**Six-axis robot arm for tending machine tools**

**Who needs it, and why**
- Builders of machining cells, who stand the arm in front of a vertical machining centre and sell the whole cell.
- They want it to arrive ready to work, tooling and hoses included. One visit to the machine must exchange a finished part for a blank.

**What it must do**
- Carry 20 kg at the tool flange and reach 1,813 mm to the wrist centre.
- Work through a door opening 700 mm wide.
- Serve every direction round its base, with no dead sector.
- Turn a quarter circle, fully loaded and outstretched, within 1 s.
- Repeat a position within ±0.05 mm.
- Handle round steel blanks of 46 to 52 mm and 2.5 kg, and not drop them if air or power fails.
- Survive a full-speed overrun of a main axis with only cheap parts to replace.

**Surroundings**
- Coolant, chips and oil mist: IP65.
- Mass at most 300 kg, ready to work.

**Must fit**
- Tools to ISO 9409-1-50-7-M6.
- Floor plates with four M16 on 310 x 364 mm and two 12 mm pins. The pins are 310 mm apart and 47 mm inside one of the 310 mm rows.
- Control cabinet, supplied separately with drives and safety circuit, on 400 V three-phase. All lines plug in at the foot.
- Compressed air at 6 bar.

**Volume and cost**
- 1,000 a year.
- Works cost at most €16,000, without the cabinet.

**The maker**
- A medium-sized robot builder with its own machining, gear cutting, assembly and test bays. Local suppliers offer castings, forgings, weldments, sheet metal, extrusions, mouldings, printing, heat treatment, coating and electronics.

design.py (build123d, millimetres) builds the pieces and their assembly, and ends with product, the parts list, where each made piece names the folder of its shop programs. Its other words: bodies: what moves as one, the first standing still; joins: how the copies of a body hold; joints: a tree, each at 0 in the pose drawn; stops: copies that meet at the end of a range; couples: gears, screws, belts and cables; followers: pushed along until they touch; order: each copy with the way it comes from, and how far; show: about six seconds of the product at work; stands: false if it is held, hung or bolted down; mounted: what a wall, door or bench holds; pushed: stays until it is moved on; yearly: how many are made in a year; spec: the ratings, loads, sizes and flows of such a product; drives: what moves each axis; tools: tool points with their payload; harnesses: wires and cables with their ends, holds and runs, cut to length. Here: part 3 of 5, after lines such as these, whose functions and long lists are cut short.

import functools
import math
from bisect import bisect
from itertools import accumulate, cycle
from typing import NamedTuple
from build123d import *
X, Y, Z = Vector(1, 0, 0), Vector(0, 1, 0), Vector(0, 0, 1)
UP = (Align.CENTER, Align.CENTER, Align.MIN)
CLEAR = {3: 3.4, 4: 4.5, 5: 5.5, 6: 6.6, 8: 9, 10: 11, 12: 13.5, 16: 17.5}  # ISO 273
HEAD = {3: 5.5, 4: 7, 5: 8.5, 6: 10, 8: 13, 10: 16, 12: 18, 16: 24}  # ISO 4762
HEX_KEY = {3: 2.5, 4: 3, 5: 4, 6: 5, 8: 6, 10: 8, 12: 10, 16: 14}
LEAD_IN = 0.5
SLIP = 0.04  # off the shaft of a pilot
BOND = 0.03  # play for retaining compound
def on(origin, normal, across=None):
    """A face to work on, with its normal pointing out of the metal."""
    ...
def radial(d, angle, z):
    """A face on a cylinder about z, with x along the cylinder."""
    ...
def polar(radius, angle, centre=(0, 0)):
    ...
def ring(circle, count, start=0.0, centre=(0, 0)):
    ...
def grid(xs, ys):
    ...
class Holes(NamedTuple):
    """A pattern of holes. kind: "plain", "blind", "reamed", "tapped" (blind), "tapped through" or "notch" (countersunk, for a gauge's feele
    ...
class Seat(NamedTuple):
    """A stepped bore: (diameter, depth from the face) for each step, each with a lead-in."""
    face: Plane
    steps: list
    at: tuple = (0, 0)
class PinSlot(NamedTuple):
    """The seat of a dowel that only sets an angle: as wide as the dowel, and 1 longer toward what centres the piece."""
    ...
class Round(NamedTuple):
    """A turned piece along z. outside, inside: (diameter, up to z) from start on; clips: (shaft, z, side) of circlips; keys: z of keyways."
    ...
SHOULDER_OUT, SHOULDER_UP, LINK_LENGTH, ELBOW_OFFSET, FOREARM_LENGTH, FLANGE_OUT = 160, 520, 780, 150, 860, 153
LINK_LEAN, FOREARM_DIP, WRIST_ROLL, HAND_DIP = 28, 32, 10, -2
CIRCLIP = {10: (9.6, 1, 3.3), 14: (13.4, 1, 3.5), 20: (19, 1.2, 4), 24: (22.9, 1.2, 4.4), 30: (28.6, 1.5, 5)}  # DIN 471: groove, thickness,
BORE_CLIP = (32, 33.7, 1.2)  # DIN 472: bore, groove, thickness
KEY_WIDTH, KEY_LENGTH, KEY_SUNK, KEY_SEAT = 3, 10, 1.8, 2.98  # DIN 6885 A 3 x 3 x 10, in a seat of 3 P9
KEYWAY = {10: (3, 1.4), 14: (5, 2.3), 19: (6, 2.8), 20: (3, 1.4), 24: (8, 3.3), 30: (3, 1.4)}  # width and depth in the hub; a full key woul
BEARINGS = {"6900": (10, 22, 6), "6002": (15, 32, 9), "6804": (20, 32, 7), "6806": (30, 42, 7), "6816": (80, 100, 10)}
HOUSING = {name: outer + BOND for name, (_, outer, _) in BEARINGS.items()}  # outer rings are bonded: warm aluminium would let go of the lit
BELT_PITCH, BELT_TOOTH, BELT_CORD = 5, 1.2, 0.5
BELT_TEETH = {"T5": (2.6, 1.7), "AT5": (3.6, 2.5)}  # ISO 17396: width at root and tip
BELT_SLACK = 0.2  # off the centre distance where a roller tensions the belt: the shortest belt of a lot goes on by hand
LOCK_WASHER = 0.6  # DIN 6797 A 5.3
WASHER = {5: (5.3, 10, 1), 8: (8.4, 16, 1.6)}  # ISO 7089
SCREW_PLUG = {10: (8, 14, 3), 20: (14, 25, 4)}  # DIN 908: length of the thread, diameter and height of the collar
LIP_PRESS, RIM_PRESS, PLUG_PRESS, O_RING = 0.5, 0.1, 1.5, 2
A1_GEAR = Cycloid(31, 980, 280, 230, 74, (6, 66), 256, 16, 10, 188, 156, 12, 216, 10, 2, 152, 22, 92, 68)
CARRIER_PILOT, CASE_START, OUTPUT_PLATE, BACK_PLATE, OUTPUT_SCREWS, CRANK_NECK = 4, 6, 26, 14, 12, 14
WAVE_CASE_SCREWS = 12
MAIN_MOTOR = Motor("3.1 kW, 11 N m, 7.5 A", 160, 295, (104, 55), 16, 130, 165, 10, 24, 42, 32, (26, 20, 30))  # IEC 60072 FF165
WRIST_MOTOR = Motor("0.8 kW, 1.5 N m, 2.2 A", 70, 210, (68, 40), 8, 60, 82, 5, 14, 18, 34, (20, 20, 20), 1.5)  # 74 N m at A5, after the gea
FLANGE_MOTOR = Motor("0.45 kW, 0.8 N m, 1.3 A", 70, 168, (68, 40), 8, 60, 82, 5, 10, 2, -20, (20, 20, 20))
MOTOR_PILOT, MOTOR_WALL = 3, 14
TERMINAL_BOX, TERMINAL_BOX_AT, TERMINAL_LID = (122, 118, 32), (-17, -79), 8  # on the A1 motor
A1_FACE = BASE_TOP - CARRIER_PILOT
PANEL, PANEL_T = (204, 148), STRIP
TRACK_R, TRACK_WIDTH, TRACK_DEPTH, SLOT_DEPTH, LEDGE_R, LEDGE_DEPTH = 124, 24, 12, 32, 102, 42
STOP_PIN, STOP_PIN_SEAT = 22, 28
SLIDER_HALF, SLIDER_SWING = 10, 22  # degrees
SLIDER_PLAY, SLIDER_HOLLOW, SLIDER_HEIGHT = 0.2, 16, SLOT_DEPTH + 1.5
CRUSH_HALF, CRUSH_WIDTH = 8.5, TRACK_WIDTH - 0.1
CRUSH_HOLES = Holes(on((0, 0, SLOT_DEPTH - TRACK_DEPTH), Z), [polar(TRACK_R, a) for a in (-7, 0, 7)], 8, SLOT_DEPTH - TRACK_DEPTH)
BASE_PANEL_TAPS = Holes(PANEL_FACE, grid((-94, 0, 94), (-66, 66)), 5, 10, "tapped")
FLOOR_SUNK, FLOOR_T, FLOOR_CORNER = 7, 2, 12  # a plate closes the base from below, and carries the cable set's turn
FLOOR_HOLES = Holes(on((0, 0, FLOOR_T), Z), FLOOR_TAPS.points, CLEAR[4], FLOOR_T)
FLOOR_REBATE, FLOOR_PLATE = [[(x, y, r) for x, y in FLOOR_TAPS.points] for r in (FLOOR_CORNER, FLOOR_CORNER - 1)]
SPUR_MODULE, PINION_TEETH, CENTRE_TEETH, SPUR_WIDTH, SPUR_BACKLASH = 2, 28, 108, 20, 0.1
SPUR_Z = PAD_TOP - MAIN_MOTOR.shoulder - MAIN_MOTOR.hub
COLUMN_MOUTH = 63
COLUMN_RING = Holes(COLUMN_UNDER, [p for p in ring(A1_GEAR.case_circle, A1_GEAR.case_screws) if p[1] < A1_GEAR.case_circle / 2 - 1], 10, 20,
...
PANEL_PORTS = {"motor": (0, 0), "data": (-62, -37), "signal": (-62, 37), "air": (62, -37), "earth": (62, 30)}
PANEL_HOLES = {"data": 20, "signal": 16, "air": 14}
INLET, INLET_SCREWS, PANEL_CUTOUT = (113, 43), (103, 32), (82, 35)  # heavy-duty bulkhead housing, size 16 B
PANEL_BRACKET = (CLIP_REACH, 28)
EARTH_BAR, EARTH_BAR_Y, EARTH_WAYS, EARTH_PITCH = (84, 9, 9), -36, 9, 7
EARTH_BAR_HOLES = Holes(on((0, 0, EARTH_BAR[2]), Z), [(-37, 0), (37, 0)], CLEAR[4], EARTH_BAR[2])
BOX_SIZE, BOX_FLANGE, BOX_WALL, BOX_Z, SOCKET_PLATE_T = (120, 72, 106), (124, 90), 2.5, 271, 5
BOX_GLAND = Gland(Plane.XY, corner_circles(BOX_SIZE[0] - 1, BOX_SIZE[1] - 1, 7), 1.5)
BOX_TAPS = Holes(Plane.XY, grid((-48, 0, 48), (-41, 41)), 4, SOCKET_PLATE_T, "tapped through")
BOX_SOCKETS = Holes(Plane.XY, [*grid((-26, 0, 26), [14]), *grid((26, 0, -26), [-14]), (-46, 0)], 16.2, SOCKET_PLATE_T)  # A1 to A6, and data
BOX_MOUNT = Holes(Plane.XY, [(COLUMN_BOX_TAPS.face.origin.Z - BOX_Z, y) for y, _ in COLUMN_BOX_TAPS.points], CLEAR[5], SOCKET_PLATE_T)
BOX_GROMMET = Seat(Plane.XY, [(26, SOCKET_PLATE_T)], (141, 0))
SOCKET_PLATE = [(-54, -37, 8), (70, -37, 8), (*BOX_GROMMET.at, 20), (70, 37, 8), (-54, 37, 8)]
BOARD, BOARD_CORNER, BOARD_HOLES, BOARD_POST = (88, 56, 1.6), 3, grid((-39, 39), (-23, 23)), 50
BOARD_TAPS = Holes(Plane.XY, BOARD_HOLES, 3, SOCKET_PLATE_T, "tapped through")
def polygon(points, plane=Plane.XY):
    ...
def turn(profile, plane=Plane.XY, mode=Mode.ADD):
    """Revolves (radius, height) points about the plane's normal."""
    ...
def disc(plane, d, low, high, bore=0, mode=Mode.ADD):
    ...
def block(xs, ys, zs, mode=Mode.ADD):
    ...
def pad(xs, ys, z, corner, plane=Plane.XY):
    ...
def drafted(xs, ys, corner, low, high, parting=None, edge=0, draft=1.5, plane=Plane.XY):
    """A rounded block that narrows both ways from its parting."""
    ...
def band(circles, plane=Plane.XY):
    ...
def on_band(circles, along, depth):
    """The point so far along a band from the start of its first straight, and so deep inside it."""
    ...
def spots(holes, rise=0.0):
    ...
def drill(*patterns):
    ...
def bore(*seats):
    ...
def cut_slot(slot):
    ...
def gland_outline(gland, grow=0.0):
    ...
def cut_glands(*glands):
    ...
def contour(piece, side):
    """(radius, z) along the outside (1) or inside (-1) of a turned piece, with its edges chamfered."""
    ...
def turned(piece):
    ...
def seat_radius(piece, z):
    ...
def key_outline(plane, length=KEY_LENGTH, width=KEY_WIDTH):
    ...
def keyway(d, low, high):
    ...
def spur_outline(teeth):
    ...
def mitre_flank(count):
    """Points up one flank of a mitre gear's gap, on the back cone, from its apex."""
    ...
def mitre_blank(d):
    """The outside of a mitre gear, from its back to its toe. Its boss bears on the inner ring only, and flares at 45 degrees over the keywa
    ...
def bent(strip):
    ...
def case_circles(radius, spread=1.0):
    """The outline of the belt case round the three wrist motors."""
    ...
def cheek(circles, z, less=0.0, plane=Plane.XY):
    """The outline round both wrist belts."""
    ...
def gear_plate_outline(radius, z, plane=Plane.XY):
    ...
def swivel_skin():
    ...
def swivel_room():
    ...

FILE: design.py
def make_swivel_housing():
    with BuildPart() as swivel:
        add(swivel_skin())
        add(swivel_room(), mode=Mode.SUBTRACT)
        for face in (SWIVEL_FAR, SWIVEL_NEAR):
            disc(face, 2 * SWIVEL_R + 2, 0, 3, mode=Mode.SUBTRACT)
        bore(SWIVEL_BORE, SWIVEL_PILOT, SWIVEL_A6_SEAT)
        drill(SWIVEL_RING, SWIVEL_TRUNNION_TAPS, SWIVEL_A6_RING, *SWIVEL_PLUGS, SWIVEL_NOTCH)
    return swivel.part


@functools.cache
def outrigger_skin():
    with BuildPart() as skin:
        with BuildSketch() as outline:
            Polygon(*OUTRIGGER, align=None)
            fillet(outline.vertices().filter_by_position(Axis.X, 1, 180), 24)
            fillet([outline.vertices().sort_by_distance(OUTRIGGER[3])[0]], 16)
        extrude(amount=OUTRIGGER_HALF, taper=2)
        fillet(skin.faces().sort_by(Axis.Z)[-1].edges(), 3)
        with BuildSketch(Plane.XY.offset(OUTRIGGER_HALF)) as pocket:
            Polygon(*OUTRIGGER_POCKET, align=None)
            fillet(pocket.vertices(), 8)
        extrude(amount=OUTRIGGER_WEB / 2 - OUTRIGGER_HALF, taper=5, mode=Mode.SUBTRACT)
        fillet(skin.faces().filter_by(Plane.XY).sort_by(Axis.Z)[1].edges(), 3)
        mirror(about=Plane.XY)
    return skin.part


def make_outrigger():
    with BuildPart() as outrigger:
        add(outrigger_skin())
        for taps in (OUTRIGGER_FOOT_TAPS, OUTRIGGER_CLAMP_TAPS):
            split(bisect_by=taps.face, keep=Keep.BOTTOM)
            drill(taps)
    return outrigger.part


# Milled pieces

PLATE_T = CASE_X - PLATE_X
PLATE_BACK = on((0, 0, PLATE_T), Z)
PLATE_SEAT = Seat(PLATE_BACK, [(FLANGE_MOTOR.pilot, 4), (28, PLATE_T)])
PLATE_SLOTS = [[(y, z + side * WRIST_MOTOR.travel, WRIST_MOTOR.pilot / 2) for side in (-1, 1)] for y, z in WRIST_MOTORS[:2]]  # each guides a motor's pilot, and lets its pulley through
PLATE_WINDOW = Holes(PLATE_BACK, [(0, 56)], 20, PLATE_T, "tapped through", fine=1.5)  # both belts cross behind it: here they are guided on, and their tension is measured
PLATE_BEARING = Seat(on((0, 0, 0), -Z), [(HOUSING["6804"], 7)])
PLATE_TAPS = Holes(PLATE_BACK, [p for at in WRIST_MOTORS for p in ring(WRIST_MOTOR.circle, 4, 45, at)], WRIST_MOTOR.m, PLATE_T, "tapped through")
PLATE_HOLES = Holes(PLATE_BACK, PLATE_SCREWS, CLEAR[4], PLATE_T)
PLATE_DOWEL, PLATE_DOWEL_SLOT = Holes(PLATE_BACK, ELBOW_DOWELS.points[1:], 4, PLATE_T, "reamed"), PinSlot(PLATE_BACK, *ELBOW_DOWELS.points, 4, PLATE_T)
GEAR_PLATE_TOP = [Seat(on((0, 0, INNER_PULLEY), Z), [(HOUSING["6900"], 6)], (x, 0)) for x in (A5_APEX, A6_APEX)]
GEAR_PLATE_UNDER = [Seat(on((0, 0, MITRE_MOUNT), -Z), [(HOUSING["6900"], 6), (18, INNER_PULLEY - MITRE_MOUNT - 5)], (x, 0)) for x in (A5_APEX, A6_APEX)]
GEAR_PLATE_HOLES = Holes(on((0, 0, INNER_PULLEY), Z), FORK_PLATE_TAPS.points, CLEAR[3], INNER_PULLEY - FORK_FAR)


def make_motor_plate():
    with BuildPart() as plate:
        extrude(band(case_circles(CASE_R)), PLATE_T, Z)
        for slot in PLATE_SLOTS:
            extrude(band(slot), PLATE_T, Z, mode=Mode.SUBTRACT)
        bore(PLATE_SEAT, PLATE_BEARING)
        drill(PLATE_TAPS, PLATE_HOLES, PLATE_DOWEL, PLATE_WINDOW)
        cut_slot(PLATE_DOWEL_SLOT)
    return plate.part


def make_gear_plate():
    with BuildPart() as plate:
        extrude(gear_plate_outline(GEAR_PLATE_SPIGOT - SLIP / 2, MITRE_MOUNT), FORK_FAR - MITRE_MOUNT, Z)
        chamfer(plate.faces().sort_by(Axis.Z)[0].edges(), LEAD_IN)
        extrude(gear_plate_outline(GEAR_PLATE_R, FORK_FAR), INNER_PULLEY - FORK_FAR, Z)
        bore(*GEAR_PLATE_TOP, *GEAR_PLATE_UNDER)
        drill(GEAR_PLATE_HOLES)
    return plate.part


def make_socket_plate():
    with BuildPart() as plate:
        extrude(band(SOCKET_PLATE), SOCKET_PLATE_T, -Z)
        bore(BOX_GROMMET)
        drill(BOX_SOCKETS, BOX_MOUNT, BOX_TAPS, BOARD_TAPS)
        cut_glands(BOX_GLAND)
    return plate.part


def slider_outline():
    reach = SLIDER_HALF + math.degrees(SLIDER_HOLLOW / TRACK_R)
    with BuildSketch() as outline:
        SlotArc(Edge.make_three_point_arc(*(polar(TRACK_R, a) for a in (-reach, 0, reach))), TRACK_WIDTH - 2 * SLIDER_PLAY)
        with Locations(polar(TRACK_R, -reach), polar(TRACK_R, reach)):
            Circle(SLIDER_HOLLOW, mode=Mode.SUBTRACT)
    return outline.face()


def make_a1_trailing_stop():
    with BuildPart() as stop:
        extrude(slider_outline(), SLIDER_HEIGHT, Z)
    return stop.part


def crush_outline():
    with BuildSketch() as outline:
        SlotArc(Edge.make_three_point_arc(*(polar(TRACK_R, a) for a in (-CRUSH_HALF, 0, CRUSH_HALF))), CRUSH_WIDTH)
    return outline.face()


def make_a1_buffer():
    with BuildPart() as buffer:
        extrude(crush_outline(), CRUSH_HOLES.depth, Z)
        drill(CRUSH_HOLES)
    return buffer.part


def make_gripper_block():
    with BuildPart() as carrier:
        with BuildSketch():
            RectangleRounded(BLOCK_SIDE, BLOCK_SIDE, BLOCK_CORNER)
        extrude(amount=BLOCK_LENGTH)
        bore(BLOCK_PILOT)
        drill(BLOCK_HOLES, *BLOCK_TAPS, NOZZLE_TAP)
    return carrier.part


def make_finger():
    length, width, height = FINGER
    blade, mouth = length / 2 - FINGER_BLADE, VEE_DEPTH * math.tan(math.radians(VEE_ANGLE / 2))
    with BuildPart() as finger:
        Box(length, width, height, align=UP)
        extrude(pad((-length, blade), (FINGER_FOOT, 2 * height), 0, FINGER_ROOT, Plane.XZ), width, both=True, mode=Mode.SUBTRACT)
        extrude(polygon([(blade, VEE_Z - mouth), (blade + VEE_DEPTH, VEE_Z), (blade, VEE_Z + mouth)], Plane.XZ), width, both=True, mode=Mode.SUBTRACT)
        drill(FINGER_HOLES)
    return finger.part


# Turned pieces and gears


def round_piece(piece, *patterns, seal_track=None):
    with BuildPart() as part:
        turned(piece)
        if seal_track:
            d, low, high = seal_track
            disc(Plane.XY, d + 1, low, high, d, Mode.SUBTRACT)
        if patterns:
            drill(*patterns)
    return part.part


def make_cable_tube():
    return round_piece(CABLE_TUBE)


def make_a1_stop_pin():
    return round_piece(A1_STOP_PIN, STOP_PIN_TAP)


def make_a2_stop():
    return round_piece(A2_STOP)


def make_a3_stop():
    return round_piece(A3_STOP)


def make_a2_buffer():
    return round_piece(A2_BUFFER)


def make_a3_buffer():
    return round_piece(A3_BUFFER)


def make_gauge_post():
    return round_piece(GAUGE_POST, POST_GAUGE)

def make_eccentric():
    return round_piece(ECCENTRIC, *ECCENTRIC_HOLES)


def make_roller_post():
    return round_piece(ROLLER_POST, ROLLER_POST_HOLE)


def make_a4_shaft():
    return round_piece(A4_SHAFT)


def make_a5_shaft():
    return round_piece(A5_SHAFT, STEADY_FEED, seal_track=A5_SEAL_TRACK)


def make_a6_shaft():
    return round_piece(A6_SHAFT)


def make_a5_cross_shaft():
    return round_piece(A5_CROSS_SHAFT)


def make_a6_cross_shaft():
    return round_piece(A6_CROSS_SHAFT)


def make_a5_axle():
    return round_piece(A5_AXLE)


def make_a6_idler():
    return round_piece(A6_IDLER, seal_track=IDLER_SEAL_TRACK)


def make_a6_input_shaft():
    return round_piece(A6_INPUT)


def make_pulley_spacer():
    return round_piece(PULLEY_SPACER)


def make_input_sleeve():
    return round_piece(INPUT_SLEEVE)


def make_trunnion():
    return round_piece(TRUNNION, TRUNNION_HOLES)


def make_nose_ring():
    return round_piece(NOSE_RING, NOSE_RING_HOLES, NOSE_TAPS, NOSE_GAUGE)


def make_tool_flange():
    with BuildPart() as flange:
        turned(TOOL_FLANGE)
        bore(FLANGE_BORE)
        drill(FLANGE_HOLES, FLANGE_TAPS, FLANGE_PIN, FLANGE_NOTCH)
    return flange.part


def make_gripper_adapter():
    with BuildPart() as adapter:
        turned(GRIPPER_ADAPTER)
        drill(GRIPPER_ADAPTER_HOLES, GRIPPER_ADAPTER_TAPS)
        cut_slot(GRIPPER_ADAPTER_SLOT)
    return adapter.part


def make_torque_rod():
    return round_piece(TORQUE_ROD)


def make_rail_post():
    return round_piece(RAIL_POST)


def make_wrist_adapter():
    with BuildPart() as adapter:
        turned(WRIST_ADAPTER)
        disc(Plane.XY, BORE_CLIP[1], ADAPTER_GROOVE_X - BORE_CLIP[2] - 0.1, ADAPTER_GROOVE_X, mode=Mode.SUBTRACT)
        drill(ADAPTER_HOLES, ADAPTER_TAPS, ADAPTER_NOTCH)
    return adapter.part


def make_wrist_cap():
    with BuildPart() as cap:
        with BuildSketch(Plane.XZ):
            with BuildLine():
                RadiusArc(*CAP_LINE[2:4], -CAP_DOME)
                Polyline(*CAP_LINE[3:], (0, CAP_TOP), (0, 0), *CAP_LINE[:3])
            make_face()
        revolve()
        bore(Seat(on((0, 0, 0), -Z), [CAP_ROOM]))
        for d, depth in CAP_RECESSES:
            disc(Plane.XY, d, CAP_TOP - depth, CAP_TOP, mode=Mode.SUBTRACT)
        for ends in CAP_POCKETS:
            extrude(band([(*end, CAP_POCKET / 2) for end in ends], CAP_HOLES.face), CAP_TOP, Z, mode=Mode.SUBTRACT)
        drill(CAP_HOLES)
    return cap.part


def make_centre_gear():
    with BuildPart() as gear:
        turned(CENTRE_GEAR)
        extrude(spur_outline(CENTRE_TEETH), SPUR_WIDTH, Z, mode=Mode.INTERSECT)
        drill(CENTRE_GEAR_HOLES)
    return gear.part


def make_pinion():
    with BuildPart() as pinion:
        turned(PINION)
        extrude(spur_outline(PINION_TEETH), MAIN_MOTOR.hub, Z, mode=Mode.INTERSECT)
        keyway(MAIN_MOTOR.shaft, 0, MAIN_MOTOR.hub)
    return pinion.part


def mitre_gap():
    sections = []
    for share in (0.6, 1.25):
        right = [p * share + Z * MITRE_MOUNT for p in mitre_flank(9)]
        left = [Vector(p.X, -p.Y, p.Z) for p in right]
        sections.append(Wire([Edge.make_spline(right), Edge.make_line(right[-1], left[-1]), Edge.make_spline(left[::-1]), Edge.make_line(left[0], right[0])]))
    return Solid.make_loft(sections, ruled=True)


def mitre_gear(d):
    with BuildPart() as gear:
        turn([*mitre_blank(d), *contour(Round(0, [(MITRE_OUTER, MITRE_LENGTH)], [(d, MITRE_LENGTH)], edge=0.3), -1)[::-1]])
        with PolarLocations(0, MITRE_TEETH, 180 / MITRE_TEETH):
            add(mitre_gap(), mode=Mode.SUBTRACT)
        keyway(d, 0, MITRE_LENGTH)
    return gear.part


def make_mitre_gear():
    return mitre_gear(10)


def make_hollow_mitre_gear():
    return mitre_gear(20)


# Sheet metal and tube


def strip_piece(strip):
    with BuildPart() as part:
        bent(strip)
    return part.part


def make_hose_rail():
    with BuildPart() as rail:
        with BuildSketch(on((RAIL_X[0], 0, RAIL_Z), X)):
            RectangleRounded(RAIL_WIDTH, RAIL_HEIGHT, RAIL_CORNER)
            offset(amount=-RAIL_WALL, mode=Mode.SUBTRACT)
        extrude(amount=RAIL_X[1] - RAIL_X[0])
        drill(RAIL_GUIDE_TAPS, RAIL_POST_HOLES, RAIL_STAY_HOLES, RAIL_CROSS_HOLES)
    return rail.part


def make_rail_stay():
    return strip_piece(RAIL_STAY)


def make_valve_bracket():
    return strip_piece(VALVE_BRACKET)


def make_conduit_bracket():
    return strip_piece(CONDUIT_BRACKET)


def make_hose_arm():
    with BuildPart() as arm:
        Cylinder(HOSE_ARM_EYE / 2, HOSE_ARM.t)
        bent(HOSE_ARM)
    return arm.part


def make_clip_bracket():
    return strip_piece(CLIP_BRACKET)


PANEL_TOP = on((0, 0, PANEL_T), Z)
PANEL_SOCKET_TAPS = Holes(PANEL_TOP, grid(*[(-span / 2, span / 2) for span in INLET_SCREWS]), 4, PANEL_T, "tapped through")
PANEL_EARTH_TAP = Holes(PANEL_TOP, [PANEL_PORTS["earth"]], 5, PANEL_T, "tapped through")
PANEL_BAR_TAPS = Holes(PANEL_TOP, [(x, EARTH_BAR_Y) for x, _ in EARTH_BAR_HOLES.points], 4, PANEL_T, "tapped through")
PANEL_BRACKET_HOLES = Holes(PANEL_TOP, [(PANEL_BRACKET[0] + dx, PANEL_BRACKET[1]) for dx in (-10, 10)], CLEAR[5], PANEL_T)
PANEL_CUTS = [Holes(PANEL_TOP, BASE_PANEL_TAPS.points, CLEAR[5], PANEL_T), PANEL_BRACKET_HOLES, *[Holes(PANEL_TOP, [PANEL_PORTS[port]], d, PANEL_T) for port, d in PANEL_HOLES.items()]]


def make_connector_panel():
    with BuildPart() as panel:
        with BuildSketch():
            RectangleRounded(*PANEL, 8)
            RectangleRounded(*PANEL_CUTOUT, 3, mode=Mode.SUBTRACT)
        extrude(amount=PANEL_T)
        drill(*PANEL_CUTS, PANEL_SOCKET_TAPS, PANEL_EARTH_TAP, PANEL_BAR_TAPS)
    return panel.part


def make_base_floor():
    with BuildPart() as floor:
        extrude(band(FLOOR_PLATE), FLOOR_T, Z)
        drill(FLOOR_HOLES)
    return floor.part


# Mouldings: each is a skin less a room that opens at z = 0


def link_cover_lines(k):
    """Outer and inner line of the domed cover on the link arm's lower (0) or upper (1) hub."""
    r, flat = LINK_MOUTHS[k].steps[0][0] / 2, COVER_HOLE / 2 + 7
    return [(r + LINK_RIM - 1, 0), (r + LINK_RIM - 1, COVER_T), (r, COVER_T), (flat, COVER_DOME + COVER_T), (COVER_HOLE / 2, COVER_DOME + COVER_T)], [(COVER_HOLE / 2, COVER_DOME), (flat - 0.5, COVER_DOME), (r - 0.5, 0)]


def link_cover(k):
    outer, inner = link_cover_lines(k)
    with BuildPart() as cover:
        turn(outer + inner)
        drill(Holes(on((0, 0, COVER_T), Z), LINK_COVER_TAPS[k].points, CLEAR[4], COVER_T))
    return cover.part


def make_shoulder_cover():
    return link_cover(0)


def make_elbow_cover():
    return link_cover(1)


def belt_tray(wall):
    with BuildPart() as tray:
        loft([cheek(BELT_TRAY, 0, wall), cheek(BELT_TRAY, BELT_COVER_DEPTH - wall, wall + 1)], ruled=True)
        fillet(tray.faces().sort_by(Axis.Z)[-1].edges(), 7 - wall)
    return tray.part


def make_belt_cover():
    with BuildPart() as cover:
        extrude(cheek(CHEEK, 0), COVER_T, Z)
        add(belt_tray(0))
        fillet(cover.edges(Select.NEW).filter_by_position(Axis.Z, 1, COVER_T + 1), BELT_COVER_WALL / 2)
        add(belt_tray(BELT_COVER_WALL), mode=Mode.SUBTRACT)
        drill(Holes(on((0, 0, COVER_T), Z), FORK_COVER_TAPS.points, CLEAR[3], COVER_T))
    return cover.part


def box_room():
    x, y = BOX_SIZE[0] / 2 - BOX_WALL, BOX_SIZE[1] / 2 - BOX_WALL
    return drafted((-x, x), (-y, y), 5, 0, BOX_SIZE[2] - BOX_WALL, edge=2, draft=1)


def make_resolver_box():
    x, y = BOX_SIZE[0] / 2, BOX_SIZE[1] / 2
    with BuildPart() as box:
        add(drafted((-x, x), (-y, y), 7.5, 0, BOX_SIZE[2], edge=4.5, draft=1))
        extrude(pad(*[(-size / 2, size / 2) for size in BOX_FLANGE], 0, 8), COVER_T)
        fillet(box.edges(Select.NEW).filter_by_position(Axis.Z, 1, COVER_T + 1), BOX_WALL / 2)
        add(box_room(), mode=Mode.SUBTRACT)
        drill(Holes(on((0, 0, COVER_T), Z), BOX_TAPS.points, CLEAR[4], COVER_T))
    return box.part


def make_resolver_board():
    with BuildPart() as board:
        with BuildSketch():
            RectangleRounded(*BOARD[:2], BOARD_CORNER)
            with Locations(*BOARD_HOLES):
                Circle(1.6, mode=Mode.SUBTRACT)
        extrude(amount=BOARD[2])
    return board.part


# Bought units: cycloidal reducers, with the output face on z = 0


def main_bearing_levels(g):
    return [OUTPUT_PLATE - BACK_PLATE, g.height - BACK_PLATE]


def disc_levels(g):
    """Thickness of the two discs, and the height of each."""
    thick = (g.height - OUTPUT_PLATE - BACK_PLATE - 1.5) / 2
    return thick, [OUTPUT_PLATE + 0.5, OUTPUT_PLATE + 1 + thick]


def bearing_bore(g):
    return g.pin_circle + 2


def case_grip(g):
    return min(g.flange[1] - g.flange[0], 45)


def o_ring_level(g):
    return g.flange[1] + 4.5


def make_cycloid_case(g):
    with BuildPart() as case:
        sleeve, low, high = g.pilot / 2 - SLIP / 2, *g.flange
        rise = [(sleeve, CASE_START), (sleeve, low)] if low > CASE_START else []
        turn([(0, CASE_START), *rise, (g.outer / 2 - 1, low), (g.outer / 2, low + 1), (g.outer / 2, high), (sleeve, high), (sleeve, g.height - 1), (sleeve - 1, g.height), (0, g.height)])
        disc(Plane.XY, bearing_bore(g), 0, OUTPUT_PLATE, mode=Mode.SUBTRACT)
        disc(Plane.XY, bearing_bore(g), g.height - BACK_PLATE, g.height, mode=Mode.SUBTRACT)
        disc(Plane.XY, g.pilot, o_ring_level(g) - 1.35, o_ring_level(g) + 1.35, g.pilot - 1.6 * O_RING, Mode.SUBTRACT)
        sunk = high - low - case_grip(g)
        drill(Holes(on((0, 0, low), -Z), COLUMN_RING.points if g is A1_GEAR else ring(g.case_circle, g.case_screws, 180 / g.case_screws), CLEAR[g.case_m], high - low, sunk=(HEAD[g.case_m] + 1, sunk) if sunk else None))
        if g is A1_GEAR:  # seat of the stop pin, under the pinion, where no screw has room
            bore(Seat(on((0, -TRACK_R, low), -Z), [(STOP_PIN, STOP_PIN_SEAT)]))
            drill(Holes(on((0, -TRACK_R, high), Z), [(0, 0)], CLEAR[8], high - low, sunk=(HEAD[8] + 1, high - low - STOP_PIN_SEAT - STOP_PIN_GRIP)))
        edges, r, half = [], g.pin_circle / 2, math.degrees(g.pin / g.pin_circle)
        for k in range(g.lobes + 1):  # the ring of pins
            a, b = 360 * k / (g.lobes + 1), 360 * (k + 1) / (g.lobes + 1)
            edges += [Edge.make_three_point_arc(polar(r, a - half), polar(r - g.pin / 2, a), polar(r, a + half)), Edge.make_line(polar(r, a + half), polar(r, b - half))]
        extrude(Face(Wire(edges)), g.height, Z, mode=Mode.SUBTRACT)
    return case.part


def make_cycloid_carrier(g):
    with BuildPart() as carrier:
        disc(Plane.XY, g.carrier - SLIP, 0, OUTPUT_PLATE)
        chamfer(carrier.edges().sort_by(Axis.Z)[0], 1)
        with Locations(*ring(g.post_circle, 6, 15)):
            Cylinder(g.post / 2, g.height, align=UP)
        disc(Plane.XY, g.carrier - SLIP, g.height - BACK_PLATE, g.height)
        disc(Plane.XY, g.crank + 0.1, 0 if g is A1_GEAR else 8, g.height, mode=Mode.SUBTRACT)
        drill(carrier_taps(g))
    return carrier.part


def carrier_taps(g):
    return Holes(on((0, 0, 0), -Z), ring(g.output_circle, OUTPUT_SCREWS), g.output_m, 20)


def make_main_bearing(g):
    """An angular-contact bearing of a cycloidal reducer; the inner race is ground on the carrier."""
    with BuildPart() as bearing:
        disc(Plane.XY, bearing_bore(g), 0, BACK_PLATE, g.carrier + 0.06)
    return bearing.part


def make_cycloid_disc(g):
    pins, r, points = g.lobes + 1, g.pin_circle / 2, []
    for k in range(9):
        t = 2 * math.pi * k / (8 * g.lobes)
        normal = Vector(r * math.cos(t) - g.throw * pins * math.cos(pins * t), r * math.sin(t) - g.throw * pins * math.sin(pins * t)).normalized()
        points.append(Vector(r * math.cos(t) - g.throw * math.cos(pins * t), r * math.sin(t) - g.throw * math.sin(pins * t)) - normal * (g.pin / 2 + 0.1))
    lobe = Edge.make_spline(points)
    with BuildPart() as wheel:
        extrude(Face(Wire([lobe.rotate(Axis.Z, 360 * k / g.lobes) for k in range(g.lobes)])), disc_levels(g)[0], Z)
        drill(Holes(on((0, 0, 0), -Z), [(0, 0)], g.crank + CRANK_NECK + 0.1, g.height), Holes(on((0, 0, 0), -Z), ring(g.post_circle, 6, -15), g.post + 2 * g.throw + 0.2, g.height))
    return wheel.part


CRANK_TAPS = Holes(on((0, 0, SPUR_Z + 2 - A1_FACE), Z), CENTRE_GEAR_HOLES.points, 5, 11)


def make_cycloid_crank(g):
    thick, levels = disc_levels(g)
    with BuildPart() as crank:
        disc(Plane.XY, g.crank - SLIP, 9, CRANK_TAPS.face.origin.Z if g is A1_GEAR else g.height)
        for side, z in zip((1, -1), levels):  # eccentrics with their roller bearings
            disc(on((side * g.throw, 0, 0), Z), g.crank + CRANK_NECK, z - 0.25, z + thick + 0.25)
        Hole(g.bore / 2)
        if g is A1_GEAR:
            drill(CRANK_TAPS)
        else:
            keyway(g.bore, 0, g.height)
    return crank.part


# Strain wave reducers, with the output face on z = 0


def spline_diameter(w):
    return w.size * 2.54


def roller_track(w, play=0.0):
    return [(w.output / 2 + dr * (3 + play), 9.5 + dz * (3 + play)) for dr, dz in ((-1, 0), (0, -1), (1, 0), (0, 1))]


def wave_taps(w):
    return Holes(on((0, 0, 0), -Z), ring(w.output_circle, w.output_screws, 22.5), 4, 10)


def make_wave_housing(w):
    end = w.rise + w.depth
    with BuildPart() as housing:
        turned(Round(4, [(w.body - SLIP, w.rise - w.flange), (w.outer, w.rise), (w.body - SLIP, end)], [(w.output + 8, 6), (w.output + 0.6, 15), (spline_diameter(w) + 4, end - 16), (spline_diameter(w) + 0.4, end - 4), (w.hub + 0.1, end)]))
        turn(roller_track(w), mode=Mode.SUBTRACT)
        drill(Holes(on((0, 0, w.rise), Z), ring(w.case_circle, WAVE_CASE_SCREWS), CLEAR[w.case_m], w.flange))
    return housing.part


def make_wave_rollers(w):
    with BuildPart() as rollers:
        turn(roller_track(w))
    return rollers.part


def make_flexspline(w):
    with BuildPart() as output:
        disc(Plane.XY, w.output - SLIP, 0, 14, w.hub + 0.1)
        chamfer(output.edges().group_by(Axis.Z)[0], LEAD_IN)
        disc(Plane.XY, spline_diameter(w), 14, w.rise + w.depth - 5, spline_diameter(w) - 1.6)
        turn(roller_track(w, 0.06), mode=Mode.SUBTRACT)
        drill(wave_taps(w))
    return output.part


def make_wave_generator(w):
    end = w.rise + w.depth
    with BuildPart() as generator:
        turned(Round(1, [(w.hub, 14.05), (w.hub + 5, end - 15), (spline_diameter(w) - 1.8, end - 6), (w.hub + 5, end - 4.05), (w.hub, end + 1)], [(w.bore, end + 1)]))
        keyway(w.bore, 0, end + 1)
    return generator.part


# Servo motors: the flange is on z = 0, the shaft points up and the sockets stand on +x


def motor_levels(m):
    """Where the stator, brake, rear bearing and resolver lie, each from and to."""
    back = m.cap[1] - m.length
    return {"stator": (back + 0.3 * m.side + 16, -m.flange - 8), "brake": (back + 10, back + 0.3 * m.side + 10), "bearing": (back + 2, back + 10), "resolver": (back - 20, back - 4)}


def journal(m):
    return m.shaft + 6


def socket_places(m):
    return [on((m.side / 2, 0, -0.45 * m.length), X, Y).location, on((m.cap[0] / 2 - 2, 0, m.cap[1] / 2 - m.length), X, Y).location]


def clamp_taps(m):
    return Holes(on((0, 0, m.cap[1] - m.length), -Z), [(0, 12 - m.side / 2)] if m is MAIN_MOTOR else [], 5, 10)


def make_motor_case(m):
    back, room = m.cap[1] - m.length, 0.82 * m.side
    with BuildPart() as case:
        with BuildSketch() as square:
            Rectangle(m.side, m.side)
            chamfer(square.vertices(), 0.05 * m.side)
        extrude(amount=back)
        chamfer(case.faces().sort_by(Axis.Z)[0].edges(), 0.02 * m.side)
        with BuildSketch(Plane.XY.offset(-m.flange)):  # flutes for the flange screws
            with Locations(*grid((-m.side / 2, m.side / 2), (-m.side / 2, m.side / 2))):
                flute = m.side - m.circle / math.sqrt(2) + HEAD[m.m] + 2 + 3 * m.travel
                RectangleRounded(flute, flute, HEAD[m.m] / 2)
        extrude(amount=back, mode=Mode.SUBTRACT)
        for z in (-m.flange - 6, motor_levels(m)["stator"][0]):  # seams of the end shields
            with BuildSketch(Plane.XY.offset(z)):
                Rectangle(m.side + 2, m.side + 2)
                Rectangle(m.side - 2, m.side - 2, mode=Mode.SUBTRACT)
            extrude(amount=1.5, mode=Mode.SUBTRACT)
        with BuildSketch(Plane.XY.offset(back)):  # resolver cap
            RegularPolygon(m.cap[0] / 2 - 2, 8, major_radius=False, rotation=22.5)
            Circle(m.cap[0] / 2, mode=Mode.INTERSECT)
        extrude(amount=-m.cap[1])
        turn([(m.cap[0] / 2 - 9, -m.length), (m.cap[0] / 2 + 1, -m.length), (m.cap[0] / 2 + 1, 8 - m.length)], mode=Mode.SUBTRACT)
        disc(Plane.XY, 32, -m.length, 1 - m.length, mode=Mode.SUBTRACT)
        disc(Plane.XY, m.pilot - SLIP, 0, MOTOR_PILOT)
        chamfer(case.edges().sort_by(Axis.Z)[-1], LEAD_IN)
        r, seat = journal(m) / 2 + 6, journal(m) / 2 + 9
        turn([(0, MOTOR_PILOT), (r, MOTOR_PILOT), (r, 0), (seat, 0), (seat, -m.flange), (room / 2, -m.flange), (room / 2, back + 10), (seat, back + 10), (seat, back), (26, back), (26, 6 - m.length), (0, 6 - m.length)], mode=Mode.SUBTRACT)
        drill(Holes(Plane.XY, ring(m.circle, 4, 45), CLEAR[m.m], m.flange), clamp_taps(m))
        if m.travel:
            with BuildSketch():
                with Locations(*ring(m.circle, 4, 45)):
                    SlotCenterToCenter(2 * m.travel, CLEAR[m.m])
            extrude(amount=-m.flange, mode=Mode.SUBTRACT)
        if m is MAIN_MOTOR:
            add(terminal_box(on((TERMINAL_BOX_AT[0], -m.side / 2, TERMINAL_BOX_AT[1]), -Y)))
    return case.part


def terminal_box(face):
    length, width, depth = TERMINAL_BOX
    with BuildPart() as box:
        add(drafted((-length / 2, length / 2), (-width / 2, width / 2), 8, 0, depth, edge=3, plane=face))
        with BuildSketch(face.offset(depth - TERMINAL_LID)):  # seam of the lid
            RectangleRounded(length, width, 8)
            RectangleRounded(length - 4, width - 4, 7, mode=Mode.SUBTRACT)
        extrude(amount=1, mode=Mode.SUBTRACT)
        with BuildSketch(face.offset(depth)):  # its sunk screws
            with GridLocations(length - 22, width - 22, 2, 2):
                Circle(HEAD[4] / 2 + 1)
                Circle(HEAD[4] / 2, mode=Mode.SUBTRACT)
                RegularPolygon(HEX_KEY[4] / 2, 6, major_radius=False)
        extrude(amount=-2.5, mode=Mode.SUBTRACT)
    return box.part


def make_motor_stator(m):
    low, high = motor_levels(m)["stator"]
    with BuildPart() as stator:
        disc(Plane.XY, 0.74 * m.side, low, high, 0.5 * m.side)  # windings
        fillet(stator.edges().filter_by(GeomType.CIRCLE), 0.04 * m.side)
        disc(Plane.XY, 0.82 * m.side, low + 0.12 * m.side, high - 0.12 * m.side, 0.45 * m.side + 1)  # laminations
    return stator.part


def make_motor_brake(m):
    low, high = motor_levels(m)["brake"]
    with BuildPart() as brake:
        turned(Round(low, [(0.76 * m.side, high - 9), (0.6 * m.side, high - 4), (0.76 * m.side, high)], [(journal(m) + 0.6, high)]))
    return brake.part


def make_motor_resolver(m):
    with BuildPart() as resolver:
        disc(Plane.XY, 52, *motor_levels(m)["resolver"], journal(m) + 0.6)
    return resolver.part


def make_motor_bearing(m):
    with BuildPart() as bearing:
        disc(Plane.XY, journal(m) + 18, 0, 8, journal(m) + 0.06)
    return bearing.part


def make_motor_rotor(m):
    levels, end = motor_levels(m), m.shoulder + m.hub
    steps = [(journal(m), levels["bearing"][1] + 0.3 * m.side + 0.2), (journal(m) + 4, levels["stator"][0] + 0.12 * m.side), (0.45 * m.side, levels["stator"][1] - 0.12 * m.side), (journal(m) + 4, -8.1), (journal(m), m.shoulder)]
    with BuildPart() as rotor:
        if m.hub > 0:
            turned(Round(levels["resolver"][0], [*steps, (m.shaft, end + 3)], clips=[(m.shaft, end, 1)] * (m.shaft in CIRCLIP)))
            extrude(key_outline(Plane((0, 0, end - m.hub / 2), x_dir=Z, z_dir=X), m.hub - 4, KEYWAY[m.shaft][0]), m.shaft / 2 + KEYWAY[m.shaft][1] - 0.3)
        else:
            turned(Round(levels["resolver"][0], steps))
            disc(Plane.XY, m.shaft, end, m.shoulder, mode=Mode.SUBTRACT)
            keyway(m.shaft, end, m.shoulder)
    return rotor.part


def socket_mouth(m, k):
    """Where the plug meets a motor's power (0) or resolver (1) socket; z is the way out."""
    return (Plane.XY.offset(m.socket[2]) if m is FLANGE_MOTOR else on((30, 0, m.socket[2]), X)).location


def make_motor_socket(m, k):
    d, high = m.socket[k], m.socket[2]
    with BuildPart() as socket:
        Box(d + 2, d + 2, 3, align=UP)
        disc(Plane.XY, d, 0, high + (0 if m is FLANGE_MOTOR else d / 2 + 1))
        if m is not FLANGE_MOTOR:
            fillet(socket.edges().sort_by(Axis.Z)[-1], 1.5)
            disc(on((0, 0, high), X), d - 3, 0, 30)
    return socket.part


# Belts, bearings and small standard parts


def make_pulley(belt, length, d, flanged=True):
    """With its flanges it has a boss toward z = 0."""
    r, (root, tip) = belt.radius - BELT_CORD, BELT_TEETH[belt.profile]
    low, high = (length - belt.width - 2, length - 1) if flanged else (0, length)
    flank = [(r - BELT_TOOTH - 0.4, tip / 2 + 0.1), (r, root / 2 + 0.2)]
    groove_line = [*((radius, -across) for radius, across in flank[::-1]), *flank]
    with BuildPart() as pulley:
        extrude(polygon([polar(radius, 360 * k / belt.teeth + math.degrees(across / radius)) for k in range(belt.teeth) for radius, across in groove_line], Plane.XY.offset(low)), high - low, Z)
        if flanged:
            disc(Plane.XY, 2 * r + 5, low - 1, low)
            disc(Plane.XY, 2 * r + 5, high, length)
            disc(Plane.XY, d + 3.6, 0, low)
        Hole(d / 2)
        keyway(d, 0, length)
    return pulley.part


ROLLER_PITCH_R = BEARINGS[ROLLER][1] / 2 + BELT_TOOTH + BELT_CORD


def roller_turn(belt):
    """How far the eccentric is turned toward the run that its roller bears on, with a belt of nominal length."""
    x, y = belt.roller
    bow = math.sqrt(4 * BELT_SLACK * -x * (1 + x / belt.centres))
    return math.degrees(math.asin((belt.radius + bow - ROLLER_PITCH_R - abs(y)) / ROLLER_THROW))


def make_belt(belt, clocked=0):
    """The first pulley is at the origin, the second on +x with a groove at the angle clocked, and the roller toward +y."""
    circles, (root, tip) = [(0, 0, belt.radius), (belt.centres, 0, belt.radius)], BELT_TEETH[belt.profile]
    if belt.roller:
        circles.append((*polar(ROLLER_THROW, roller_turn(belt), (belt.centres + belt.roller[0], abs(belt.roller[1]))), ROLLER_PITCH_R))
    first = (belt.centres + belt.run) / 2 + belt.radius * math.radians(clocked + 90)
    tooth = [(-root / 2, BELT_CORD - 0.02), (-tip / 2, BELT_CORD + BELT_TOOTH), (tip / 2, BELT_CORD + BELT_TOOTH), (root / 2, BELT_CORD - 0.02)]
    with BuildPart() as loop:
        extrude(band([(x, y, r + BELT_CORD) for x, y, r in circles]), belt.width / 2, both=True)
        extrude(polygon([on_band(circles, first + at + u, depth) for at in range(0, belt.length, BELT_PITCH) for u, depth in tooth]), belt.width, both=True, mode=Mode.SUBTRACT)
    return loop.part


def ball_track(name, play=0.0, mode=Mode.ADD):
    d, outer, width = BEARINGS[name]
    with Locations((0, 0, width / 2)):
        Torus((d + outer) / 4, (outer - d) / 4 - 1.6 + play, mode=mode)


def land(name):
    d, outer, _ = BEARINGS[name]
    return d + 0.32 * (outer - d)


def make_inner_ring(name):
    d, _, width = BEARINGS[name]
    with BuildPart() as inner:
        turned(Round(0, [(land(name), width)], [(d, width)], edge=0.1))
        ball_track(name, 0.04, Mode.SUBTRACT)
    return inner.part


def make_outer_ring(name):
    """With the balls and their cage as one ring."""
    _, outer, width = BEARINGS[name]
    with BuildPart() as race:
        turned(Round(0, [(outer, width)], [(land(name) + 0.6, width)], edge=0.3))
        ball_track(name)
    return race.part


def make_needle_bearing(d, outer, width):
    return round_piece(Round(0, [(outer - BOND, width)], [(d + SLIP, width)], edge=0.3))  # the play for its retaining compound is taken off the cup

def make_screw(m, length):
    with BuildPart() as screw:
        turn([(0, -length), (0.4 * m, -length), (m / 2, 0.1 * m - length), (m / 2, 0), (HEAD[m] / 2, 0), (HEAD[m] / 2, 0.9 * m), (HEAD[m] / 2 - 0.1 * m, m), (0, m)])
        with BuildSketch(Plane.XY.offset(m)):
            RegularPolygon(HEX_KEY[m] / 2, 6, major_radius=False)
        extrude(amount=-0.55 * m, mode=Mode.SUBTRACT)
    return screw.part


def make_washer(m):
    hole, outer, thick = WASHER[m]
    with BuildPart() as washer:
        disc(Plane.XY, outer, 0, thick, hole)
    return washer.part


STANDOFF_TAP = Holes(on((0, 0, BOARD_POST), Z), [(0, 0)], 3, 10)


def make_standoff():
    with BuildPart() as standoff:
        with BuildSketch():
            RegularPolygon(HEAD[3] / 2, 6, major_radius=False)
        extrude(amount=BOARD_POST)
        disc(Plane.XY, 3, -SOCKET_PLATE_T, 0)
        drill(STANDOFF_TAP)
    return standoff.part


def make_earth_lock_washer():
    with BuildPart() as washer:
        with BuildSketch():
            Circle(5)
            Circle(2.65, mode=Mode.SUBTRACT)
            with PolarLocations(5, 8):
                Rectangle(2.4, 1.2, mode=Mode.SUBTRACT)
        extrude(amount=LOCK_WASHER)
    return washer.part


def make_dowel(d, length):
    return round_piece(Round(0, [(d, length)]))


def make_key():
    with BuildPart() as key:
        extrude(key_outline(Plane.XY), KEY_WIDTH)
    return key.part


def make_circlip(shaft):
    d, thick, lug = CIRCLIP[shaft]
    with BuildPart() as circlip:
        with BuildSketch():
            with Locations((-d / 2, 0)):
                Rectangle(2 * lug, 8)
            Circle(d / 2 + 0.55 * lug)
            Circle(d / 2 + lug - 0.3, mode=Mode.INTERSECT)
            Circle(d / 2, mode=Mode.SUBTRACT)
            with Locations((-d / 2, 0)):
                Rectangle(d, 2, mode=Mode.SUBTRACT)
        extrude(amount=thick)
    return circlip.part


def make_bore_circlip():
    with BuildPart() as circlip:
        disc(Plane.XY, BORE_CLIP[1], 0, BORE_CLIP[2], BORE_CLIP[0] - 4.5)
        block((0, BORE_CLIP[1]), (-3.5, 3.5), (0, BORE_CLIP[2]), Mode.SUBTRACT)
    return circlip.part


def make_lip_seal(shaft, seat, width):
    """The lip looks toward z = 0."""
    r, rim, wall = shaft / 2, seat / 2 + RIM_PRESS, width / 4
    with BuildPart() as seal:
        turn([(r - LIP_PRESS, wall), (r + wall, wall / 2), (r + 1.5 * wall, 3 * wall), (rim - wall, 3 * wall), (rim - wall, 0), (rim, 0), (rim, width), (r + wall / 2, width), (r - LIP_PRESS, 2 * wall)])
    return seal.part


def make_output_seal(g):
    return make_lip_seal(g.carrier, bearing_bore(g), main_bearing_levels(g)[0] - CASE_START)


def make_wave_seal(w):
    return make_lip_seal(w.output, w.output + 8, 2)


def make_motor_seal(m):
    return make_lip_seal(journal(m), journal(m) + 12, MOTOR_PILOT)


def make_o_ring(g):
    """Its groove squeezes it by a fifth."""
    with BuildPart() as seal:
        Torus(g.pilot / 2 - 0.4 * O_RING, O_RING / 2)
    return seal.part


def make_face_ring(gland):
    path = gland_outline(gland).outer_wire().moved(Pos(0, 0, -gland.depth / 2))
    with BuildPart() as seal:
        with BuildSketch(Plane(path @ 0, z_dir=path % 0)) as cord:
            Circle(gland.cord / 2)
        sweep(cord.sketch, path)
    return seal.part


def make_screw_plug(m):
    length, collar, high = SCREW_PLUG[m]
    with BuildPart() as plug:
        turned(Round(-length, [(m, 0), (collar, high)]))
        with BuildSketch(Plane.XY.offset(high)):
            RegularPolygon(m / 4, 6, major_radius=False)
        extrude(amount=-m / 2, mode=Mode.SUBTRACT)
    return plug.part


def make_zero_gauge(reach):
    """With its feeler drawn back, as its spring holds it."""
    with BuildPart() as gauge:
        turned(Round(-8, [(8, 0), (10.5, 17)], edge=0.8))
        with BuildSketch():
            RegularPolygon(5.5, 6, major_radius=False)
        extrude(amount=9)
        turn([(0, -reach), (0.4, -reach), (2, 1.6 - reach), (2, -8), (0, -8)])
    return gauge.part


def make_port_cap():
    return round_piece(Round(-LINK_WALL, [(LINK_PORT + PLUG_PRESS, 0), (LINK_PORT + 4, 2)], [(LINK_PORT - 7, -1)]))


def make_column_grommet():
    with BuildPart() as grommet:
        turn([(BUNDLE / 2 + 8, -9), (COLUMN_MOUTH / 2 - 1, -9), ((COLUMN_MOUTH + PLUG_PRESS) / 2, -8), ((COLUMN_MOUTH + PLUG_PRESS) / 2, 0), (BUNDLE / 2 + 9, 2), (BUNDLE / 2 + 2, 12), (BUNDLE / 2, 12), (BUNDLE / 2, 9)])
    return grommet.part


def make_grommet(hole, wall, d):
    return round_piece(Round(-3, [(hole + 7, 0), (hole, wall), (hole + 7, wall + 5)], [(d, wall + 5)], edge=1))


def make_conduit_boot():
    inner, hole, top, low = GREY_CONDUIT / 2, COVER_HOLE / 2, COVER_T + BOOT_LIP, -BOOT_DEPTH - BOOT_GRIP
    with BuildPart() as boot:
        with BuildSketch(Plane.XZ):
            with BuildLine():
                bell = JernArc((inner, -BOOT_DEPTH), (0, 1), BOOT_BEND, -math.degrees(math.asin((top + BOOT_DEPTH) / BOOT_BEND)))
                Polyline(bell @ 1, (hole + 3, top), (hole + 5, COVER_T), (hole, COVER_T), (hole, 0), (hole + 3, 0), (inner + 4, low), (inner, low), bell @ 0)
            make_face()
        revolve()
    return boot.part


def clamp_eye(d):
    return on((max(CLIP_REACH, math.ceil(d / 2) + 9), 0, d / 2 + CLIP_BAND), Y)


def make_harness_clamp(d):
    eye = clamp_eye(d)
    with BuildPart() as clip:
        disc(eye, d + 2 * CLIP_BAND, -7.5, 7.5)
        block((-8, eye.origin.X), (-7.5, 7.5), (0, 2))
        disc(eye, d, -7.5, 7.5, mode=Mode.SUBTRACT)
        Hole(CLEAR[5] / 2)
    return clip.part


def make_return_spring():
    with BuildPart() as spring:
        with BuildLine():
            coils = Helix((SPRING_FITTED - SPRING_WIRE) / SPRING_TURNS, SPRING_FITTED - SPRING_WIRE, SPRING_COIL / 2, center=(0, 0, SPRING_WIRE / 2))
        with BuildSketch(Plane(coils @ 0, z_dir=coils % 0)):
            Circle(SPRING_WIRE / 2)
        sweep(path=coils, is_frenet=True)
    return spring.part


COLLAR_TAPS = Holes(on((0, 0, COLLAR_LENGTH / 2), Y), [(-SHELL_SCREWS, 0), (SHELL_SCREWS, 0)], 4, 10)
HOLDER_CENTRE = on((HOLDER_OUT, 0, HOLDER_UP), X)
CLAMP_TAPS = COLLAR_TAPS._replace(face=on(HOLDER_CENTRE.origin, Z, Y))


def half_shell(taps, cap):
    """Keeps the shell with the threads, or the cap."""
    split(bisect_by=taps.face, keep=Keep.TOP if cap else Keep.BOTTOM)
    drill(Holes(taps.face.offset(CONDUIT), taps.points, CLEAR[4], CONDUIT, sunk=(7.5, CONDUIT - SHELL_GRIP)) if cap else taps)


def conduit_rib(plane):
    disc(plane, CONDUIT + 1, -1, 1, CONDUIT_RIB)


def make_spring_collar(cap=False):
    seat, nose, tip, end = (SPRING_COIL - SPRING_WIRE) / 2 - 0.2, COLLAR_NOSE[0] / 2 - 0.2, 1 - COLLAR_NOSE[1], COLLAR_LENGTH + SPRING_SEAT
    with BuildPart() as collar:
        turn([(HOSE / 2, tip), (nose - 2, tip), (nose, 0), (HOLDER_R - 3, 0), (HOLDER_R, 6), (HOLDER_R, COLLAR_LENGTH), (seat, COLLAR_LENGTH), (seat, end), (HOSE / 2, end)])
        Cylinder(COLLAR_LINER / 2, COLLAR_LENGTH, align=(Align.CENTER, Align.CENTER, Align.MIN), mode=Mode.SUBTRACT)
        half_shell(COLLAR_TAPS, cap)
    return collar.part


def make_collar_liner():
    with BuildPart() as liner:
        disc(Plane.XY, COLLAR_LINER, 0, COLLAR_LENGTH, CONDUIT)
        conduit_rib(Plane.XY.offset(COLLAR_LENGTH / 2))
    return liner.part


def make_protector():
    half, rim = PROTECTOR_LENGTH / 2, CONDUIT / 2 + 6
    with BuildPart() as protector:
        with BuildSketch(Plane.XZ):
            with BuildLine():
                crown = ThreePointArc((rim, -half), (PROTECTOR / 2, 0), (rim, half))
                Polyline(crown @ 1, (CONDUIT / 2, half), (CONDUIT / 2, -half), crown @ 0)
            make_face()
        revolve()
        conduit_rib(Plane.XY)
    return protector.part


def hose_ring(d, flare):
    with BuildPart() as holder:
        turn([(d / 2, 3 * flare - HOLDER_HALF), (d / 2 + flare / 3, flare - HOLDER_HALF), (d / 2 + flare, -HOLDER_HALF), (HOLDER_R - 3, -HOLDER_HALF), (HOLDER_R, -6), (HOLDER_R, 6), (HOLDER_R - 3, HOLDER_HALF), (d / 2, HOLDER_HALF)], HOLDER_CENTRE)
        extrude(pad((-8, HOLDER_OUT + 12), (-17, 17), 0, 6), HOLDER_FOOT)
        block((HOLDER_OUT - 10, HOLDER_OUT + 10), (-12, 12), (0, 14))
        drill(HOLDER_HOLES)
    return holder.part


def make_hose_holder():
    with BuildPart() as holder:
        add(hose_ring(HOSE, 6))
        bore(Seat(HOLDER_CENTRE.offset(HOLDER_HALF), [COLLAR_NOSE]))
    return holder.part


def make_front_guide():
    with BuildPart() as guide:
        add(hose_ring(HOSE, 6))
        disc(HOLDER_CENTRE, SPRING_COIL - SPRING_WIRE - 0.4, HOLDER_HALF, HOLDER_HALF + SPRING_SEAT, HOSE)
    return guide.part


def make_hose_clamp(cap=False):
    with BuildPart() as clamp:
        add(hose_ring(CONDUIT, 1.5))
        conduit_rib(HOLDER_CENTRE)
        half_shell(CLAMP_TAPS, cap)
    return clamp.part


INLET_EARTH = on((34, 0, -18), -Z)  # terminal of the earth contact, which makes first and breaks last


def make_motor_inlet():
    with BuildPart() as inlet:
        extrude(pad(*[(-size / 2, size / 2) for size in INLET], 0, 4), 4)
        extrude(pad((-46.5, 46.5), (-20, 20), 0, 4), 28)
        extrude(pad((-39, 39), (-16.5, 16.5), 0, 2), -12)
        extrude(pad((-4, 4), (-4, 4), 0, 1, INLET_EARTH), -8)
        drill(Holes(on((0, 0, 4), Z), PANEL_SOCKET_TAPS.points, CLEAR[4], 4))
    return inlet.part


def make_bulkhead(d):
    return round_piece(Round(-13, [(d, 0), (d + 6, 4), (d, 18)]))


def make_bulkhead_nut(d, flats=5, thick=4):
    with BuildPart() as nut:
        with BuildSketch():
            RegularPolygon((d + flats) / 2, 6, major_radius=False)
            Circle(d / 2, mode=Mode.SUBTRACT)
        extrude(amount=thick)
    return nut.part


EARTH_TERMINALS = Holes(EARTH_BAR_HOLES.face, [(EARTH_PITCH * (k - EARTH_WAYS // 2), 0) for k in range(EARTH_WAYS)], 4, 7)


def make_earth_bar():
    with BuildPart() as bar:
        Box(*EARTH_BAR, align=UP)
        for x, _ in EARTH_TERMINALS.points:  # heads of the terminal screws
            disc(on((x, EARTH_BAR[1] / 2, 5), Y), HEAD[3], 0, 3)
        drill(EARTH_BAR_HOLES, EARTH_TERMINALS)
    return bar.part


VALVE_PORTS = [on((MANIFOLD[0] / 2 + 10, 16 * (2 - k), MANIFOLD[2] / 2), X) for k in range(5)]
VALVE_INPUTS = [on((x, -MANIFOLD[1] / 2 - 8, MANIFOLD[2] / 2), -Y) for x in VALVE_XS[1:]]
VALVE_INLETS = [on((-MANIFOLD[0] / 2 - 10, y, MANIFOLD[2] / 2), -X) for y in (-32, -12)]  # signals and air
COIL_SEATS = [Pos(x, side * (VALVE[1] + COIL[1]) / 2, MANIFOLD[2]) for x in VALVE_XS for side in (-1, 1)][:-1]
REGULATOR_TOP = on((REGULATOR_X, 0, MANIFOLD[2] + 44), Z)


def make_valve_terminal():
    with BuildPart() as valves:
        extrude(pad(*[(-size / 2, size / 2) for size in MANIFOLD[:2]], 0, 2), MANIFOLD[2])
        with Locations(*[(x, 0, MANIFOLD[2]) for x in VALVE_XS]):
            Box(*VALVE, align=UP)
        disc(REGULATOR_TOP, 34, -44, 0)
        turn([(0, 0), (6, 0), (6, 19), (14, 19), (14, 29), (12, 29), (12, 28), (0, 28)], on(REGULATOR_TOP.origin - Z * 18, -Y))  # gauge
        for mouths, d in ((VALVE_PORTS, 14), (VALVE_INPUTS, 8), (VALVE_INLETS, 12)):
            for mouth in mouths:
                disc(mouth, d, -11, 0)
        drill(VALVE_HOLES)
    return valves.part


def make_valve_coil():
    with BuildPart() as coil:
        Box(*COIL, align=UP)
        fillet(coil.edges().filter_by(Axis.Y), 3)
        extrude(pad((-8, 8), (-9, 9), COIL[2], 2), 14)
    return coil.part


def make_regulator_knob():
    with BuildPart() as knob:
        turned(Round(0, [(20, 5), (28, 24)], edge=1.5))
        with PolarLocations(15, 12):
            Cylinder(2.2, 24, align=UP, mode=Mode.SUBTRACT)
    return knob.part


def make_feed_rotor():
    with BuildPart() as rotor:
        turned(Round(0, [(FEED_RIM, FEED_RING[0] - 0.5), (FEED_HUB - 0.1, FEED_RING[1] + 0.5), (FEED_RIM, FEED_LENGTH), (TOOL_PILOT - SLIP, FEED_LENGTH + 3)], [(TOOL_PILOT, 4), (TOOL_BORE, FEED_LENGTH + 3)], edge=1))
        for mouth in FEED_OUTPUTS:
            disc(mouth, 8, -9, 0)
        drill(FEED_HOLES, FEED_TAPS, *FEED_OUTLETS)
    return rotor.part


def make_feed_stator():
    with BuildPart() as stator:
        turned(Round(FEED_RING[0], [(FEED_OUTER, FEED_RING[1])], [(FEED_HUB, FEED_RING[1])], edge=1.5))
        for mouth in FEED_INPUTS:
            disc(mouth, 8, -9, 0)
        split(bisect_by=FEED_ANCHOR.face, keep=Keep.BOTTOM)
        drill(FEED_ANCHOR, *FEED_INLETS)
    return stator.part


NOZZLE_INLET = radial(36, 90, 14)


def make_blow_nozzle():
    with BuildPart() as nozzle:
        turned(Round(-10, [(NOZZLE_TAP.d, 0), (15, 22)]))
        disc(NOZZLE_INLET, 10, -14, 0)
        with BuildLine(Plane.XZ) as pipe:
            FilletPolyline((0, 22), (0, 42), polar(60, 45, (0, 42)), radius=25)
        with BuildSketch(Plane.XY.offset(22)):
            Circle(4)
        sweep(path=pipe.wire())
        turn([(0, 0), (6, 0), (6, 8), (2.5, 18), (0, 18)], Plane(pipe.wire() @ 1, z_dir=pipe.wire() % 1))
    return nozzle.part


JAW_TAPS = Holes(on((0, 0, JAW[2]), Z), FINGER_HOLES.points, 4, 10)
AIR_PORTS = Holes(on((0, GRIPPER[1] / 2, 14), Y), [(-24, 0), (24, 0)], 5, 5)
ELBOW_THREADS = {5: 3.5, 8: 5}
SENSOR_SOCKET = on((0, GRIPPER[1] / 2 + 8, 34), Y)


def jaw_section(play):
    w = JAW[1] / 2 + play
    return polygon([(-w - 3, -play), (w + 3, -play), (w + 3, 6 + play), (w, 6 + play), (w, JAW[2]), (-w, JAW[2]), (-w, 6 + play), (-w - 3, 6 + play)], Plane.YZ)


def make_gripper_body():
    length, width, height = GRIPPER
    with BuildPart() as gripper:
        Box(*GRIPPER, align=UP)
        chamfer(gripper.edges().filter_by(Axis.Z), 4)
        disc(SENSOR_SOCKET, 8, -8, 0)
        for side in (-1, 1):
            extrude(jaw_section(0.05).moved(Pos(side * (JAW_AT - JAW_STROKE / 2), 0, height + 4 - JAW[2])), (JAW[0] + JAW_STROKE) / 2, both=True, mode=Mode.SUBTRACT)
        drill(Holes(on((0, 0, height), Z), BLOCK_TAPS[0].points, CLEAR[5], height, sunk=(9, height - 16)), AIR_PORTS)
    return gripper.part


def make_gripper_jaw():
    with BuildPart() as jaw:
        extrude(jaw_section(0), JAW[0] / 2, both=True)
        drill(JAW_TAPS)
    return jaw.part


def elbow_mouth(tube):
    return on((tube + 11, 0, tube + 4.5), X)


def make_air_elbow(m, tube):
    with BuildPart() as elbow:
        turned(Round(-ELBOW_THREADS[m], [(m, 0), (tube + 5, tube + 11)]))
        disc(elbow_mouth(tube), tube + 4, -tube - 11, 0)
    return elbow.part


WORLD = Location()
SHOULDER = Pos(SHOULDER_OUT, 0, SHOULDER_UP)
LINK = SHOULDER * Rot(0, LINK_LEAN, 0) * on((0, 0, 0), Y, Z).location
ARM = Pos((LINK * Pos(LINK_LENGTH, 0, 0)).position) * Rot(0, FOREARM_DIP, 0)
FOREARM = ARM * Pos(0, 0, ELBOW_OFFSET)
SHAFTS = FOREARM * Plane.YZ.location
INNER_SHAFTS = SHAFTS * Rot(0, 0, WRIST_ROLL)
WRIST = FOREARM * Pos(FOREARM_LENGTH, 0, 0) * Rot(WRIST_ROLL, 0, 0)
HAND = WRIST * Rot(0, HAND_DIP - FOREARM_DIP, 0)
TOOL = HAND * Plane.YZ.location
OVER = Rot(180, 0, 0)

PLACES, BODIES, JOINS, JOINTS, COUPLES, SOCKETS, CLIPS, FACE_RINGS = {}, {"base": []}, [], [], [], {}, {}, {}


def point(frame, *at):
    return [round(v, 4) for v in (frame * Pos(*at or (0, 0, 0))).position]


def way(frame, direction=Z):
    return [round(v, 7) for v in (frame * Pos(direction)).position - frame.position]


def put(piece, body_name, place):
    """Places a copy on a body, and gives its name."""
    PLACES.setdefault(piece, []).append(place)
    BODIES.setdefault(body_name, []).append(copy := f"{piece}-{len(PLACES[piece])}")
    return copy


def step(names, frame=None, travel=0):
    """A step of the order: the copies come in along the frame's z, from below if the travel is negative."""
    names = [names] if isinstance(names, str) else names
    return {"put": names, "from": way(frame, Z * math.copysign(1, travel)), "travel": abs(travel)} if frame else {"put": names}


def fit(piece, body_name, place, travel=0, join=None):
    copy = put(piece, body_name, place)
    if join:
        JOINS.append([copy, *join])
    return step(copy, place if travel else None, travel)


def group(name, steps, frame, travel):
    return [{"group": name, "steps": steps}, step("@" + name, frame, travel)]


def screws(m, length, body_name, frame, holes, grip):
    """Screws into tapped holes, through work that is grip thick."""
    return step([put(f"Screw M{m}x{length}", body_name, frame * at) for at in spots(holes, grip)], frame * holes.face.location, length + 2)


def flange_screws(m, length, body_name, frame, holes, grip):
    """Screws round a tube: each comes in from the side, and then along its hole."""
    face = frame * holes.face.location
    return [{"put": [copy], "path": [way(face, Z * (length + 2)), way(face, Vector(at))]} for copy, at in zip(screws(m, length, body_name, frame, holes, grip)["put"], holes.points)]


def studs(piece, body_name, frame, holes, travel=25):
    return step([put(piece, body_name, frame * at) for at in spots(holes, -holes.sunk[1] if holes.sunk else 0)], frame * holes.face.location, travel)


def face_ring(piece, body_name, frame, gland):
    FACE_RINGS[piece] = gland
    return fit(piece, body_name, frame * gland.face.location, 5)


def end_stop(axis, sleeve, m, length, body_name, place):
    """A steel sleeve in a buffer, and its screw."""
    steps = [fit(f"{axis} stop", body_name, place * OVER)]
    steps.append(fit(f"{axis} buffer", body_name, place * OVER, 50, (name := steps[0]["put"][0], "press")))
    return [*group(name, steps, place, 15), fit(f"Screw M{m}x{length}", body_name, place * Pos(0, 0, -sleeve.inside[0][1]), length + 2)]


def earth_point(name, body_name, place):
    steps = [fit("Earth lock washer", body_name, place, 5), fit("Earth screw", body_name, lug := place * Pos(0, 0, LOCK_WASHER), 12)]
    SOCKETS[name] = (steps[1]["put"][0], lug)
    return steps


def bearing(name, place, travel, inner, outer, seated="press"):
    """inner, outer: the body and the copy that each ring sits on."""
    rings = [put(f"Bearing {name} {ring_name}", seat[0], place) for ring_name, seat in (("inner ring", inner), ("outer ring", outer))]
    JOINS.append([rings[0], inner[1], seated])  # on the shafts a push fit, size on size; shoulders and circlips locate them
    JOINS.extend([rings[1], housing, "glue"] for housing in outer[1:])
    return step(rings, place, travel)


def key(shaft, k, body_name, frame, copy):
    return fit("Key", body_name, frame * Plane((seat_radius(shaft, shaft.keys[k]) - KEY_SUNK, 0, shaft.keys[k]), x_dir=Z, z_dir=X).location, 4, (copy, "press"))
